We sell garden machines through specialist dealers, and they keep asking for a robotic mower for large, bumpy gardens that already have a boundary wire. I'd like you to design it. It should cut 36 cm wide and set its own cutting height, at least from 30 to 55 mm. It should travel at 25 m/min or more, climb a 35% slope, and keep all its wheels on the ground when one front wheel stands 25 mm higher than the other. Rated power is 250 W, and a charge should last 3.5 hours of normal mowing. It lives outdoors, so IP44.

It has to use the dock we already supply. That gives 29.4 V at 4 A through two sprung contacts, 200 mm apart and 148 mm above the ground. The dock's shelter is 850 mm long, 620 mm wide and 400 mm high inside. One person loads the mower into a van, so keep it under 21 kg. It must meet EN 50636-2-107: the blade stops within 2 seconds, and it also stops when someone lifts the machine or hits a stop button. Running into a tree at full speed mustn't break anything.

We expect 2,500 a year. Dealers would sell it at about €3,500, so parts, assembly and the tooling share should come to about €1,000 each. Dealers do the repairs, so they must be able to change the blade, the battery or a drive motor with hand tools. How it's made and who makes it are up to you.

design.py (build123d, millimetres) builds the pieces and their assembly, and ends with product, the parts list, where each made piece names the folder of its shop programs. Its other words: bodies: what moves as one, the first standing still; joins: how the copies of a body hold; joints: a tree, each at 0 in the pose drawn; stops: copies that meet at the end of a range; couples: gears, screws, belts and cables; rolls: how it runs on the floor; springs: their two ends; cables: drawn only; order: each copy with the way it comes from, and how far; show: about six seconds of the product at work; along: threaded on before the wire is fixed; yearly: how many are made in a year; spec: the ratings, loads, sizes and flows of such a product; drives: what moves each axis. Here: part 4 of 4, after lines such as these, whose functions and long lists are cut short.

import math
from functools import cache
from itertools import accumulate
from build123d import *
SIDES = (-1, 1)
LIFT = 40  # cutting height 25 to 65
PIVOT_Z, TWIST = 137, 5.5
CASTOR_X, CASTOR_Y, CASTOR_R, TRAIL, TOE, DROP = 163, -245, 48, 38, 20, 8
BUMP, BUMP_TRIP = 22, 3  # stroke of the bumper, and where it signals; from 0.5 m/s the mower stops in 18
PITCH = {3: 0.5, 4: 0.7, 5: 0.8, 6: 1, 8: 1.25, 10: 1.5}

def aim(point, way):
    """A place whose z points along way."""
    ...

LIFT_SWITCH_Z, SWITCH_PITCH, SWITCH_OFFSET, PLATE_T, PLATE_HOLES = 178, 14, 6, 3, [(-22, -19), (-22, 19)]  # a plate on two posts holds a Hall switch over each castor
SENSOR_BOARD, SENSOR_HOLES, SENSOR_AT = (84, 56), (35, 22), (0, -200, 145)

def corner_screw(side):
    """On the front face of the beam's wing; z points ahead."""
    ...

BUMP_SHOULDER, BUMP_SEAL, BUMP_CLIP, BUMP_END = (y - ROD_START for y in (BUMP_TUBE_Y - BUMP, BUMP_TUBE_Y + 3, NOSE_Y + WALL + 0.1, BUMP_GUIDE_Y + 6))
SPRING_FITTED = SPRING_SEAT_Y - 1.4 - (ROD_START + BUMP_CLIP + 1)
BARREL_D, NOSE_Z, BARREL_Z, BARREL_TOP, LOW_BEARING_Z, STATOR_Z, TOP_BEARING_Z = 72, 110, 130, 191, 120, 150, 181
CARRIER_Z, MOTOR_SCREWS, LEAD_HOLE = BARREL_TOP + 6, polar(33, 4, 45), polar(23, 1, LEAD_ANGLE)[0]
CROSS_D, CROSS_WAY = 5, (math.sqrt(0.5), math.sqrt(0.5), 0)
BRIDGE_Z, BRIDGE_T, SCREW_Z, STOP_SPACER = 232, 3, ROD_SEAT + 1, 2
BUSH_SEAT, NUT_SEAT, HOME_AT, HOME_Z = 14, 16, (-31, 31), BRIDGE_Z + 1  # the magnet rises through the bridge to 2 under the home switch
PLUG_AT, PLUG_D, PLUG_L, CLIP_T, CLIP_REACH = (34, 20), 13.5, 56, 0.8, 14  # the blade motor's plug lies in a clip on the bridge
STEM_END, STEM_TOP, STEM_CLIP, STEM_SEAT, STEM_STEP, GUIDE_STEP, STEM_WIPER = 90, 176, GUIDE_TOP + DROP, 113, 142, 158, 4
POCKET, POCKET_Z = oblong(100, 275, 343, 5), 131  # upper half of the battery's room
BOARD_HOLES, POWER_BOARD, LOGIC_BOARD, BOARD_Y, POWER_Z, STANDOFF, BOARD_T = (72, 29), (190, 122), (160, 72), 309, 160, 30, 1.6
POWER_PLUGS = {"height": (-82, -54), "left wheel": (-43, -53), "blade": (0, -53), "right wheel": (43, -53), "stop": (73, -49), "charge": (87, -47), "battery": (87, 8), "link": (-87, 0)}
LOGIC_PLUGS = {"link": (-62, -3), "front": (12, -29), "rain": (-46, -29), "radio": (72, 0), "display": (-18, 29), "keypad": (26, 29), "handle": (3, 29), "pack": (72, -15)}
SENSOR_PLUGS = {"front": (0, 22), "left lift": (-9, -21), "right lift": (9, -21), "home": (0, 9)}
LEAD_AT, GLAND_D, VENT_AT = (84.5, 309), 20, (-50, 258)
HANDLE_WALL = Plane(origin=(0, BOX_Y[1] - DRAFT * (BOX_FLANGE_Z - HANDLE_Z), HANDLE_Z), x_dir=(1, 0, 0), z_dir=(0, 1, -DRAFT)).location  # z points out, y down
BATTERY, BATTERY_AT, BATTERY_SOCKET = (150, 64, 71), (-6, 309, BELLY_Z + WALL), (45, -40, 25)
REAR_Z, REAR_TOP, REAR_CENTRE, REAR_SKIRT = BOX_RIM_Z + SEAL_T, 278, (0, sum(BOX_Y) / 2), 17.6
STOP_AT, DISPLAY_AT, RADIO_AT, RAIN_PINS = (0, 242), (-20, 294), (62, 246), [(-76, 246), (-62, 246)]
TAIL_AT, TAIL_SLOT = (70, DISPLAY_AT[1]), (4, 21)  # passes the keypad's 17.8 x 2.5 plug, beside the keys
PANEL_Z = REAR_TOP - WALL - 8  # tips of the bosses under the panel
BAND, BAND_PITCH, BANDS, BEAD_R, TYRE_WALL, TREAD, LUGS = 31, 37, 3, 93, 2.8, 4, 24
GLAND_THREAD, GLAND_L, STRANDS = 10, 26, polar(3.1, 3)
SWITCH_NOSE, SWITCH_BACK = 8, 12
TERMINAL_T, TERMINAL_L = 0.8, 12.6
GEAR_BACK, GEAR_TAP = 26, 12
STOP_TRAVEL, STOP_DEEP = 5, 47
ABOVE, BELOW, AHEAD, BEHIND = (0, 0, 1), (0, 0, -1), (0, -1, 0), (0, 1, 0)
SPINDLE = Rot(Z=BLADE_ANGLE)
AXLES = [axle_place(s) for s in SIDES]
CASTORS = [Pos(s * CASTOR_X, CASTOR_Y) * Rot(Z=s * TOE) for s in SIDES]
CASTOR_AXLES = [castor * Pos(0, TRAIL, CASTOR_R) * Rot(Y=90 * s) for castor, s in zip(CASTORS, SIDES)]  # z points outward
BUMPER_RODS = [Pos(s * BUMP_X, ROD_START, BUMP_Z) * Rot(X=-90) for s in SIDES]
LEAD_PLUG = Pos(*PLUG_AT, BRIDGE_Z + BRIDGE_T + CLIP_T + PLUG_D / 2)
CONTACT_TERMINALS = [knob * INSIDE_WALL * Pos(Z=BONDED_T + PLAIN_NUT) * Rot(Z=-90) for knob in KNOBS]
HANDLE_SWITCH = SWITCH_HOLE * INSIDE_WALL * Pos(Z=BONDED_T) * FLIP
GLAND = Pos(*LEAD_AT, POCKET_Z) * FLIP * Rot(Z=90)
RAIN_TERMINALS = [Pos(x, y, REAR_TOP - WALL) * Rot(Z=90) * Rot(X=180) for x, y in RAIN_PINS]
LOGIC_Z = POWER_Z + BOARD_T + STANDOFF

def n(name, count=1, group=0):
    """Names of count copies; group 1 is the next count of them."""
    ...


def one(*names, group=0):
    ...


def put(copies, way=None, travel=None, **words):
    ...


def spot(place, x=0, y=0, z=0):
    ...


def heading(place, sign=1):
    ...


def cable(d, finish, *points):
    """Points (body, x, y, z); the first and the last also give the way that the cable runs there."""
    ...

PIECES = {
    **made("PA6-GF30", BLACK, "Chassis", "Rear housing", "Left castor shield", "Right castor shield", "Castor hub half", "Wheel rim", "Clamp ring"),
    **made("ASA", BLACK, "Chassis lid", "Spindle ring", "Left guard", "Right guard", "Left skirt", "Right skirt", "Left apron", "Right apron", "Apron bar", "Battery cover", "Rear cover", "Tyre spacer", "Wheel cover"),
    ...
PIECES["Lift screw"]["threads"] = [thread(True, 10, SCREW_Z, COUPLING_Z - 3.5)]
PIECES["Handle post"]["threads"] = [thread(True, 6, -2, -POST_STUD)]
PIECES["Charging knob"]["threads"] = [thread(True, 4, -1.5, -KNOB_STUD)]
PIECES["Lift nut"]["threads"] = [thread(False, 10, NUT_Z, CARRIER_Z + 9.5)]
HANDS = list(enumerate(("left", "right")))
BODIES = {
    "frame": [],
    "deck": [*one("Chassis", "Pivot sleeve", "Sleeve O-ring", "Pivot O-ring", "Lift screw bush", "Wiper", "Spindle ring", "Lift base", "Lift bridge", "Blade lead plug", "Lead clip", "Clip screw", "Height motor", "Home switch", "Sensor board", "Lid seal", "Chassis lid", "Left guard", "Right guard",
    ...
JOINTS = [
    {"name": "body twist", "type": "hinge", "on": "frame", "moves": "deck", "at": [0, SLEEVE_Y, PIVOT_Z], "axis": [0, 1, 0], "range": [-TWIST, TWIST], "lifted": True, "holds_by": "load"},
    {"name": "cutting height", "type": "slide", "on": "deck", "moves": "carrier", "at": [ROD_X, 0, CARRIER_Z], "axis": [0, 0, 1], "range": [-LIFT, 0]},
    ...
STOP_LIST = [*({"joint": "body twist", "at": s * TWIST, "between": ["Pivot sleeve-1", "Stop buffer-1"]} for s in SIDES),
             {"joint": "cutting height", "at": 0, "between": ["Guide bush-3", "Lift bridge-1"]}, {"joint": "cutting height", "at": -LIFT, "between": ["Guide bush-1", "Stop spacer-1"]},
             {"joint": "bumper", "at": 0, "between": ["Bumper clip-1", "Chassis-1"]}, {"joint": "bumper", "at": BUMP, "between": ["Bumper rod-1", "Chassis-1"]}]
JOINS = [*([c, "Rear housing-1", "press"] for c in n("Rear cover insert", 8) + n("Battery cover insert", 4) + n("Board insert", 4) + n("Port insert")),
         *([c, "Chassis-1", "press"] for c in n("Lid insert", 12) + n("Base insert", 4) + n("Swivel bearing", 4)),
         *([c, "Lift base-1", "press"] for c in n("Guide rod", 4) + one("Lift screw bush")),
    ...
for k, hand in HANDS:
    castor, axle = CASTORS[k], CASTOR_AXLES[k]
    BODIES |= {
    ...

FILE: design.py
def drive_steps(k, hand):
    out, inward = heading(AXLES[k]), heading(AXLES[k], -1)
    return [{"group": f"{hand} drive", "steps": [
                put(one("Wheel motor", "Wheel motor shaft", group=k)), put(one("Axle bearing", "Axle bearing race", group=k), out, 55), put(n("Axle flange", 1, k), out, 85), put(n("Axle seal", 1, k), out, 45),
                put(n("Flange O-ring", 1, k), inward, 125), put(n("Gear screw seal", 4, k), out, 65), put(n("Gear screw", 4, k), out, 65), put(n("Key", 1, k), Plane(AXLES[k]).x_dir, 40)]},
            put([f"@{hand} drive"], out, 130), put(n("Flange screw", 4, k), out, 90)]


def wheel_steps(k, hand):
    out, inward = heading(AXLES[k]), heading(AXLES[k], -1)
    tyres, spacers = n("Tyre", BANDS, k), n("Tyre spacer", BANDS - 1, k)
    return [{"group": f"{hand} wheel", "steps": [
                put(n("Wheel rim", 1, k)), *(put([ring], inward, 115) for ring in (tyres[2], spacers[1], tyres[1], spacers[0], tyres[0])), put(n("Clamp ring", 1, k), inward, 10), put(n("Clamp screw", 8, k), inward, 25),
                put(n("Wheel hub", 1, k), inward, 65), put(n("Wheel cover", 1, k), out, 65), put(n("Wheel screw", 4, k), out, 75), put(n("Wheel nut", 4, k), inward, 55)]},
            put([f"@{hand} wheel"], out, 120), put(n("Shaft washer", 1, k), out, 60), put(n("Shaft lock washer", 1, k), out, 60), put(n("Shaft screw", 1, k), out, 75)]


def castor_steps(k, hand):
    out, inward, ahead = heading(CASTOR_AXLES[k]), heading(CASTOR_AXLES[k], -1), Plane(CASTORS[k]).y_dir * -1
    halves, bearings, races, spacers, washers, screws = (n(name, 2, k) for name in ("Castor hub half", "Castor bearing", "Castor bearing race", "Axle spacer", "Axle washer", "Axle screw"))
    return [{"group": f"{hand} castor", "steps": [
                put(n("Castor stem", 1, k)), put(n("Stem magnet", 1, k), ABOVE, 10), put(n("Stem spring", 1, k), ABOVE, 40), put(n(f"{hand.title()} castor fork"), BELOW, 20), put(n("Stem washer", 1, k), BELOW, 75), put(n("Stem nut", 1, k), BELOW, 75),
                put(n(f"{hand.title()} castor shield"), inward, 15), put(n("Shield screw", 2, k), inward, 20), put(n("Shield nut", 2, k), path=[list(Vector(out) * 7), [0, 0, -70]]),
                {"group": f"{hand} castor wheel", "steps": [
                    put(n("Castor tyre", 1, k)), put(halves[:1], inward, 35), put(halves[1:], out, 35), put([bearings[0], races[0]], inward, 20), put(n("Castor axle", 1, k), out, 65), put([bearings[1], races[1]], out, 20),
                    put(spacers[:1], inward, 12), put(spacers[1:], out, 12)]},
                put([f"@{hand} castor wheel"], BELOW, 70), put(n("Loop guard", 1, k), ahead, 105), put(washers[:1], inward, 15), put(washers[1:], out, 15), put(screws[:1], inward, 25), put(screws[1:], out, 25)]},
            put([f"@{hand} castor"], BELOW, 80), put(n("Stem clip", 1, k), path=[[0, -14, 0], [0, 0, 20]]),
            {"group": f"{hand} switch", "steps": [put(n("Switch plate", 1, k)), put(n("Lift switch", 1, k), ABOVE, 10), put(n("Lift switch screw", 2, k), ABOVE, 15)]},
            put([f"@{hand} switch"], ABOVE, 20), put(n("Plate screw", 2, k), ABOVE, 20)]


MOTOR_STEPS = [
    put(n("Motor barrel")), put(one("Blade stator", "Blade windings", "Blade motor leads"), ABOVE, 50),
    {"group": "rotor", "steps": [put(n("Blade shaft")), put(n("Rotor sleeve"), ABOVE, 50), put(n("Blade rotor"), ABOVE, 50),
                                 put(one("Blade bearing", "Blade bearing race"), BELOW, 45), put(one("Blade bearing", "Blade bearing race", group=1), ABOVE, 15)]},
    put(["@rotor"], ABOVE, 110), put(n("Wave spring"), ABOVE, 10), put(n("End shield"), ABOVE, 15), put(n("Blade seal"), BELOW, 35),
    {"group": "carrier", "steps": [put(n("Motor carrier")), put(n("Guide bush", 2) + n("Lift nut"), BELOW, 15), put(n("Guide bush", 2, 1) + n("Home magnet"), ABOVE, 15), put(n("Lift screw"), ABOVE, 90)]},
    put(["@carrier"], ABOVE, 55), put(n("Motor washer", 4), ABOVE, 55), put(n("Motor screw", 4) + n("Lead grommet"), ABOVE, 55)]
DECK_STEPS = [
    put(n("Chassis")), put(n("Lid insert", 12) + n("Base insert", 4), ABOVE, 40),
    *(put(one("Swivel bearing", "Swivel bearing race", group=k), ABOVE if k % 2 else BELOW, 30) for k in range(4)), put(n("Stem guide", 2), BELOW, 60), put(n("Stem wiper", 2), BELOW, 20), put(n("Guide circlip", 2), ABOVE, 15),
    put(n("Left apron"), BELOW, 80), put(n("Right apron"), BELOW, 80), put(n("Apron bar"), AHEAD, 10), put(n("Apron screw", 2), AHEAD, 30),
    put(n("Wiper"), BELOW, 50), put(n("Spindle ring"), BELOW, 50), put(n("Ring screw seal", 4), ABOVE, 100), put(n("Ring screw", 4), ABOVE, 100),
    {"group": "base", "steps": [put(n("Lift base")), put(n("Guide rod", 4) + n("Lift screw bush"), ABOVE, 15), put(n("Stop spacer", 2), ABOVE, 85)]}, put(["@base"], ABOVE, 35), put(n("Base screw", 4), ABOVE, 100),
    {"group": "blade motor", "steps": MOTOR_STEPS}, put(["@blade motor"], ABOVE, 150), put(n("Thrust ring"), ABOVE, 10),
    {"group": "bridge", "steps": [put(n("Lift bridge")), put(one("Height motor", "Height motor shaft"), ABOVE, 25), put(n("Height motor washer", 3), BELOW, 25), put(n("Height motor screw", 3), BELOW, 25),
                                  put(n("Home switch"), ABOVE, 75), put(n("Home switch screw", 2), ABOVE, 75)]},
    put(["@bridge"], ABOVE, 25), put(n("Bridge washer", 4), ABOVE, 85), put(n("Bridge screw", 4), ABOVE, 85),
    {"group": "plug", "steps": [put(n("Blade lead plug")), put(n("Lead clip"), AHEAD, 40)]}, put(["@plug"], ABOVE, 75), put(n("Clip screw"), ABOVE, 75),
    put(n("Set screw"), BEHIND, 120), put(n("Blade hub"), BELOW, 45), put(n("Cross pin"), heading(SPINDLE * aim((0, 0, 0), CROSS_WAY), -1), 50),
    put(n("Sensor board"), ABOVE, 35), put(n("Sensor board screw", 4), ABOVE, 45), put(n("Bumper spring", 2), ABOVE, 30),
    *({"group": f"{hand} rod", "steps": [put(n("Bumper rod", 1, k)), put(n("Bumper magnet", 1, k), BEHIND, 30), put(n("Rod O-ring", 1, k), BEHIND, 155)]} for k, hand in HANDS),
    *(put([f"@{hand} rod"], AHEAD, 160) for _, hand in HANDS), put(n("Bumper clip", 2), ABOVE, 30),
    *(step for hand in HANDS for step in castor_steps(*hand)),
    {"group": "sleeve", "steps": [put(n("Pivot sleeve")), put(n("Pivot bush"), AHEAD, 20), put(n("Pivot O-ring"), BEHIND, 40), put(n("Pivot bush", 1, 1), BEHIND, 20), put(n("Sleeve O-ring"), AHEAD, 45)]}, put(["@sleeve"], BEHIND, 55), put(n("Sleeve screw", 4), BEHIND, 22)]
PANEL_STEPS = [
    put(n("Rear cover")), put(n("Rear seal"), BELOW, 25), put(one("Display", "Radio module"), BELOW, 100), put(n("Panel screw", 6), BELOW, 100), put(n("Keypad"), ABOVE, 5),
    put(one("Stop button body", "Stop button"), ABOVE, 20), put(n("Stop button nut"), BELOW, 100), put(n("Stop contacts"), BELOW, 100),
    put(n("Rain pin seal", 2), ABOVE, 15), put(n("Rain pin", 2), ABOVE, 15), put(n("Rain terminal", 2), BELOW, 100), put(n("Rain nut", 2), BELOW, 100)]
ORDER = [
    put(n("Rear housing")), put(n("Rear cover insert", 8) + n("Board insert", 4), ABOVE, 50), put(n("Battery cover insert", 4) + one("Port insert", "Vent"), BELOW, 12), put(n("Gland"), BELOW, 50), put(n("Gland nut"), ABOVE, 85),
    {"group": "pivot", "steps": [put(n("Pivot tube")), put(n("Stop pin", 2), AHEAD, 75), put(n("Stop buffer", 2), AHEAD, 60), put(n("Cable bush"), AHEAD, 15), put(n("Cable bush", 1, 1), BEHIND, 15), put(n("Tube O-ring"), BEHIND, 15)]},
    put(["@pivot"], AHEAD, 15), put(n("Pivot screw", 4), AHEAD, 90),
    put(n("Skid bracket", 2), BELOW, 40), put(n("Bracket screw", 4), BELOW, 20), put(n("Bracket seal", 4), ABOVE, 105), put(n("Bracket nut", 4), ABOVE, 105),
    {"group": "switch", "steps": [put(n("Handle switch")), put(n("Switch seal"), heading(HANDLE_WALL), 12)]}, put(["@switch"], path=[heading(HANDLE_WALL, -12), [0, 0, 70]]),
    put(n("Switch nut") + n("Charging knob", 2), heading(HANDLE_WALL), 35),
    {"group": "handle", "steps": [put(n("Handle")), put(n("Handle grip"), along="Handle-1"), *(put(n("Handle post", 1, k), (-SIDES[k], 0, 0), 40) for k, _ in HANDS), put(n("Handle magnet"), heading(HANDLE_WALL, -1), 20)]},
    put(["@handle"], heading(HANDLE_WALL), 30),
    *(put(n(name, 2), path=[heading(HANDLE_WALL, -14), [0, 0, 70]]) for name in ("Contact seal", "Terminal nut", "Contact terminal", "Contact nut")),
    *(put(n(name, 2), path=[heading(HANDLE_WALL, -12), [0, 0, 70]]) for name in ("Handle seal", "Handle nut")),
    *(step for hand in HANDS for step in drive_steps(*hand)),
    put(n("Power board"), ABOVE, 45), put(n("Standoff", 4), ABOVE, 50), put(n("Logic board"), ABOVE, 15), put(n("Board screw", 4), ABOVE, 15),
    {"group": "deck", "steps": DECK_STEPS}, put(["@deck"], AHEAD, 70), put(n("Pivot circlip"), path=[[0, -8, 0], [0, 0, 60]]),
    put(one("Left guard", "Right guard"), ABOVE, 200), put(n("Guard screw", 8), BELOW, 100),
    {"group": "lid", "steps": [put(n("Chassis lid")), put(n("Lid seal"), BELOW, 10)]}, put(["@lid"], ABOVE, 140), put(n("Lid screw", 12), ABOVE, 150),
    put(one("Left skirt", "Right skirt"), BELOW, 135), put(n("Skirt screw", 2) + n("Long skirt screw", 2), BELOW, 150),
    {"group": "cover", "steps": [put(n("Front cover")), put(n("Front cover insert", 6), BELOW, 25)]}, put(["@cover"], ABOVE, 185),
    put(n("Cover screw", 4), BELOW, 160), *(put(n("Lobe screw", 1, k), path=[[0, 0, -20], [0, 32, 0], [32 * SIDES[k], 0, 0], [0, 0, -140]]) for k, _ in HANDS),
    put(n("Bumper beam"), AHEAD, 30), put(n("Beam washer", 2), AHEAD, 20), put(n("Beam screw", 2), AHEAD, 20),
    put(n("Bumper"), AHEAD, 70),
    *(put(n(name, 1, k), heading(corner_screw(SIDES[k])), 35) for name in ("Bumper sleeve", "Bumper washer", "Bumper screw") for k, _ in HANDS),
    {"group": "panel", "steps": PANEL_STEPS}, put(["@panel"], ABOVE, 155), put(n("Rear cover screw", 8), ABOVE, 140),
    {"group": "battery", "steps": [put(n("Battery cover")), put(n("Battery"), ABOVE, 45), put(n("Battery pad"), ABOVE, 10)]}, put(["@battery"], BELOW, 130), put(n("Battery cover screw", 4), BELOW, 110),
    put(n("Port seal"), BELOW, 60), put(n("Port screw"), BELOW, 70),
    *(step for hand in HANDS for step in wheel_steps(*hand)),
    put(n("Blade"), BELOW, 70), put(n("Blade washer", 4), BELOW, 70), put(n("Blade screw", 4), BELOW, 80)]


def plug(board, name):
    body, (x, y, z), plugs = {"power": ("frame", (0, BOARD_Y, POWER_Z), POWER_PLUGS), "logic": ("frame", (0, BOARD_Y, LOGIC_Z), LOGIC_PLUGS), "sensor": ("deck", SENSOR_AT, SENSOR_PLUGS)}[board]
    x, y = x + plugs[name][0], y + plugs[name][1]
    return (body, x, y, z + BOARD_T + 16, BELOW), (body, x, y, z + BOARD_T + 1, BELOW)


def through_pivot(x, z):
    return [(body, x, y, PIVOT_Z + z, BEHIND) for body, y in (("deck", 112), ("frame", 122), ("frame", 211))]


def strand(k, path):
    """One of the battery's three wires, from its hole in the gland along the bundle's path."""
    offset, points = Vector(spot(GLAND, *STRANDS[k])) - GLAND.position, []
    for _, here, way in cable(0, "", *path)["through"]:
        offset = (offset - Vector(way) * offset.dot(Vector(way))).normalized() * offset.length
        points.append(("frame", *(Vector(here) + offset), way))
    return points


def battery_wire(k, d, finish, *end):
    below = [("frame", *LEAD_AT, POCKET_Z - GLAND_L, BELOW), ("frame", 86, 298, 82), ("frame", 86, 275, 78), ("frame", 74, 254, 82), ("frame", 51, 252, 83), ("frame", *spot(Pos(*BATTERY_AT), *BATTERY_SOCKET), BEHIND)]
    above = [("frame", *LEAD_AT, POCKET_Z + GLAND_THREAD - 2, ABOVE), ("frame", 102, 309, 153), ("frame", 121, 311, 174), ("frame", 112, 315, 197, (-0.8, 0, 0.6))]
    return cable(d, finish, *((*p[:4], Vector(p[4]) * -1) for p in strand(k, below)[::-1]), *strand(k, above), *end)


# Rails: 25.9 V, 12 A (29 A peak) from the 30 A battery, on two 4 mm2 wires, through a 30 A fuse on the power board; the motor rail through a 40 A relay;
# 29.4 V, 4 A from the charging knobs through a fuse, a shunt, a switching transistor and the charge diodes; 5 V, 1 A from the power board's converter; 3.3 V, 0.2 A on the logic board.
# Power board: a three-phase bridge each for the blade motor (limit 18.8 A, 7 mm cable) and the wheel motors (4.7 A, 6 mm), Hall lines in the same cables; an H-bridge for the height motor, with its encoder (0.43 A, 4.5 mm).
# Brake relays short the phases of all three motors whenever their coils are dead. They drop with the motor rail's relay: at the stop button (4 mm cable), at a reset of the controller, and at any loss of power.
# The stop button's second contact makes the bridges brake at once; the controller only reads that line.
# The keypad's on key starts the 5 V converter, and the controller holds it on. It charges only while the battery's thermistor (3 mm pair) reads 0 to 45 C, and ends the charge at 0.3 A.
# Logic board: link ribbon, display, keypad, radio, rain pins, handle switch, thermistor, and the 5 mm cable from the sensor board; the tilt sensor is on the board.
# Sensor board: boundary coils and the bumper's Hall latches on the board; lift switches and home switch on 3 mm leads. Either lift switch or the handle switch stops the blade.
# Three finished cables are pushed through the pivot's 16 mm bushes from the rear, deck end first and in this order: blade (round plug, 13.5), height motor (PH plug, 13.8 x 4.5), sensors (PHD plug, 11.9 x 5).
# The blade motor's lead follows the lift in a free loop of 212 mm, which bends on 28 mm (four diameters) or more at every height.
# The rear cover's leads lie in loops, so that it rises 110 mm before they are unplugged.
LEAD = "black rubber"
CABLES = [
    battery_wire(0, 4.5, "red rubber", *plug("power", "battery")),
    battery_wire(1, 4.5, LEAD, *plug("power", "battery")),
    battery_wire(2, 3, "grey plastic", ("frame", 92, 302, 220), *plug("logic", "pack")),
    cable(2.4, "red rubber", ("frame", *spot(CONTACT_TERMINALS[0], TERMINAL_L - 2, 0, 2.05), ABOVE), ("frame", -99, 348, 174), ("frame", -84, 348, 183, (1, 0, 0)), ("frame", 84, 348, 183, (1, 0, 0)), ("frame", 102, 330, 187), ("frame", 100, 272, 190), *plug("power", "charge")),
    cable(2.4, LEAD, ("frame", *spot(CONTACT_TERMINALS[1], TERMINAL_L - 2, 0, 2.05), ABOVE), ("frame", 102, 342, 176), ("frame", 104, 320, 183), ("frame", 102, 268, 186), *plug("power", "charge")),
    cable(3, LEAD, ("frame", *spot(HANDLE_SWITCH, z=-SWITCH_BACK), AHEAD), ("frame", -48, 318, 147), ("frame", -96, 316, 148), ("frame", -110, 322, 180), ("frame", -92, 334, 214), ("frame", -20, 346, 220), *plug("logic", "handle")),
    *(cable(6, LEAD, ("frame", s * GEAR_BACK, 238, 118, (-s, 0, 0)), ("frame", s * 10, 231, 137), ("frame", s * 14, 220, 166), ("frame", s * 26, 219, 192), ("frame", s * 39, 240, 201), *plug("power", f"{hand} wheel")) for s, (_, hand) in zip(SIDES, HANDS)),
    cable(7, LEAD, ("carrier", *LEAD_HOLE, STATOR_Z + 29, ABOVE), ("carrier", *LEAD_HOLE, 203, ABOVE), ("carrier", -21, -20, 227), ("deck", -27, -31, 251), ("deck", -27, -49, 269), ("deck", -11, -68, 278),
          ("deck", 14, -72, 273), ("deck", 31, -58, 258), ("deck", 35, -34, 247), ("deck", *spot(LEAD_PLUG, y=-PLUG_L / 2), BEHIND)),
    cable(7, LEAD, ("deck", *spot(LEAD_PLUG, y=PLUG_L / 2), BEHIND), ("deck", 31, 71, 237), ("deck", 29, 78, 208), ("deck", 18, 79, 168), ("deck", 5, 92, 146), *through_pivot(0, 4.2),
          ("frame", 0, 224, 164), ("frame", 0, 221, 190), ("frame", 0, 240, 204), *plug("power", "blade")),
    cable(4.5, LEAD, ("deck", 0, 31, 296, AHEAD), ("deck", -16, 16, 290), ("deck", -34, 40, 274), ("deck", -31, 73, 246), ("deck", -30, 77, 205), ("deck", -24, 82, 160), *through_pivot(-4.2, -3),
          ("frame", -8, 222, 154), ("frame", -36, 213, 178), ("frame", -72, 236, 192), *plug("power", "height")),
    cable(5, LEAD, (*plug("sensor", "front")[1][:4], ABOVE), ("deck", 4, -172, 168), ("deck", 30, -120, 166), ("deck", 59, -64, 157), ("deck", 62, -40, 150.5, BEHIND), ("deck", 62, 62, 150.5, BEHIND), ("deck", 36, 84, 151), *through_pivot(3.8, -3.5),
          ("frame", 7, 221, 155), ("frame", 8, 213, 195), ("frame", 22, 228, 216), ("frame", 20, 264, 224), *plug("logic", "front")),
    *(cable(3, LEAD, ("deck", s * (CASTOR_X - SWITCH_OFFSET - 3.5), CASTOR_Y, LIFT_SWITCH_Z + 1.6, (-s, 0, 0)), ("deck", s * 125, CASTOR_Y, 180), ("deck", s * 24, -228, 174), *plug("sensor", f"{hand} lift")) for s, (_, hand) in zip(SIDES, HANDS)),
    cable(3, LEAD, ("deck", HOME_AT[0], HOME_AT[1] - SWITCH_OFFSET - 3.5, BRIDGE_Z + BRIDGE_T + 1.6, AHEAD), ("deck", -38, -14, 241), ("deck", -50, -40, 222), ("deck", -48, -50, 186), ("deck", -36, -72, 168), ("deck", -10, -170, 172), *plug("sensor", "home")),
    cable(1, "grey plastic", (*plug("power", "link")[1][:4], ABOVE), ("frame", -87, BOARD_Y, 205), ("frame", -76, BOARD_Y - 1, 216), *plug("logic", "link")),
    cable(4, LEAD, ("frame", 5, STOP_AT[1] + 19, REAR_TOP - STOP_DEEP + 8, BEHIND), ("frame", 25, 281, 240), ("frame", 52, 264, 236), ("frame", 52, 235, 228), ("frame", 78, 220, 224), ("frame", 110, 228, 216), ("frame", 110, 248, 206), ("frame", 86, 254, 196), *plug("power", "stop")),
    cable(4, LEAD, ("frame", *DISPLAY_AT, PANEL_Z - BOARD_T - 5, BELOW), ("frame", -38, 298, 244), ("frame", -85, 302, 246), ("frame", -104, 320, 240), ("frame", -85, 338, 232), ("frame", -38, 338, 228), *plug("logic", "display")),
    cable(0.5, "white plastic", ("frame", *TAIL_AT, REAR_TOP, BELOW), ("frame", *TAIL_AT, 268, BELOW), ("frame", 56, 298, 256), ("frame", 14, 308, 250), ("frame", 16, 316, 241), ("frame", 74, 324, 244), ("frame", 76, 334, 233), ("frame", 38, 338, 224), *plug("logic", "keypad")),
    cable(4, LEAD, ("frame", *RADIO_AT, PANEL_Z - BOARD_T - 4, BELOW), ("frame", 76, 238, 243), ("frame", 104, 240, 238), ("frame", 116, 275, 238), ("frame", 113, 318, 234), ("frame", 90, 324, 228), *plug("logic", "radio")),
    *(cable(2, LEAD, ("frame", *spot(terminal, TERMINAL_L - 2, 0, 2.05), BEHIND), ("frame", spot(terminal)[0] - 12, 270, 258), ("frame", -110, 260, 246 - 3 * k), ("frame", -110, 232, 239 - 3 * k), ("frame", -84, 222, 233 - 3 * k), ("frame", -55, 245, 227 - 3 * k),
            *plug("logic", "rain")) for k, terminal in enumerate(RAIN_TERMINALS))]

product = {
    "name": "Robotic lawn mower",
    "yearly": 2500,
    "pieces": PIECES,
    "bodies": BODIES,
    "joins": JOINS,
    "joints": JOINTS,
    "stops": STOP_LIST,
    # The height motor turns the screw, and the screw drives the carrier; the drive is rated at the slide, in N and mm/s, and the screw follows it
    "couples": [{"follows": "lift screw", "drive": "cutting height", "ratio": -360 / PITCH[10], "between": ["Lift screw-1", "Lift nut-1"]}],
    "springs": [*({"copy": f"Bumper spring-{k + 1}", "from": ["bumper", spot(rod, z=BUMP_CLIP + 1)], "to": ["deck", spot(rod, z=BUMP_CLIP + 1 + SPRING_FITTED)]} for k, rod in enumerate(BUMPER_RODS)),
                *({"copy": f"Stem spring-{k + 1}", "from": [f"{hand} castor", spot(CASTORS[k], z=STEM_STEP)], "to": [f"{hand} swivel", spot(CASTORS[k], z=GUIDE_STEP)]} for k, hand in HANDS)],
    "drives": [*({"joint": f"{hand} wheel", "by": one("Wheel motor", "Wheel motor shaft", group=k), "rated": 6, "peak": 12, "speed": 222} for k, hand in HANDS),
               {"joint": "blade", "by": one("Blade stator", "Blade rotor"), "rated": 0.5, "peak": 1.4, "speed": 16800},
               {"joint": "cutting height", "by": one("Height motor", "Height motor shaft"), "rated": 220, "peak": 270, "speed": 2.5}],
    "rolls": {"along": [0, -1, 0], "wheels": [*([f"{hand} wheel", *n("Tyre", BANDS, k)] for k, hand in HANDS), *([f"{hand} castor wheel", *n("Castor tyre", 1, k)] for k, hand in HANDS)]},
    "cables": CABLES,
    "order": ORDER,
    "show": [{"move": {"blade": 720, "left swivel": TOE, "right swivel": -TOE}, "seconds": 1},
             {"move": {"blade": 2160, "cutting height": -LIFT}, "seconds": 1.5, "steady": True},
             {"move": {"blade": 4320, "roll": 500}, "seconds": 2, "steady": True},
             {"move": {"blade": 4680, "bumper": BUMP, "body twist": 2}, "seconds": 0.4},
             {"move": {"blade": 5760, "roll": 250, "bumper": 0, "body twist": 0, "cutting height": 0}, "seconds": 1.5}],
    "spec": {"size": [548, 742, 330], "grams": 19000, "volts": 25.9, "watts": 250, "ip": 44, "run_hours": 3.5},
}
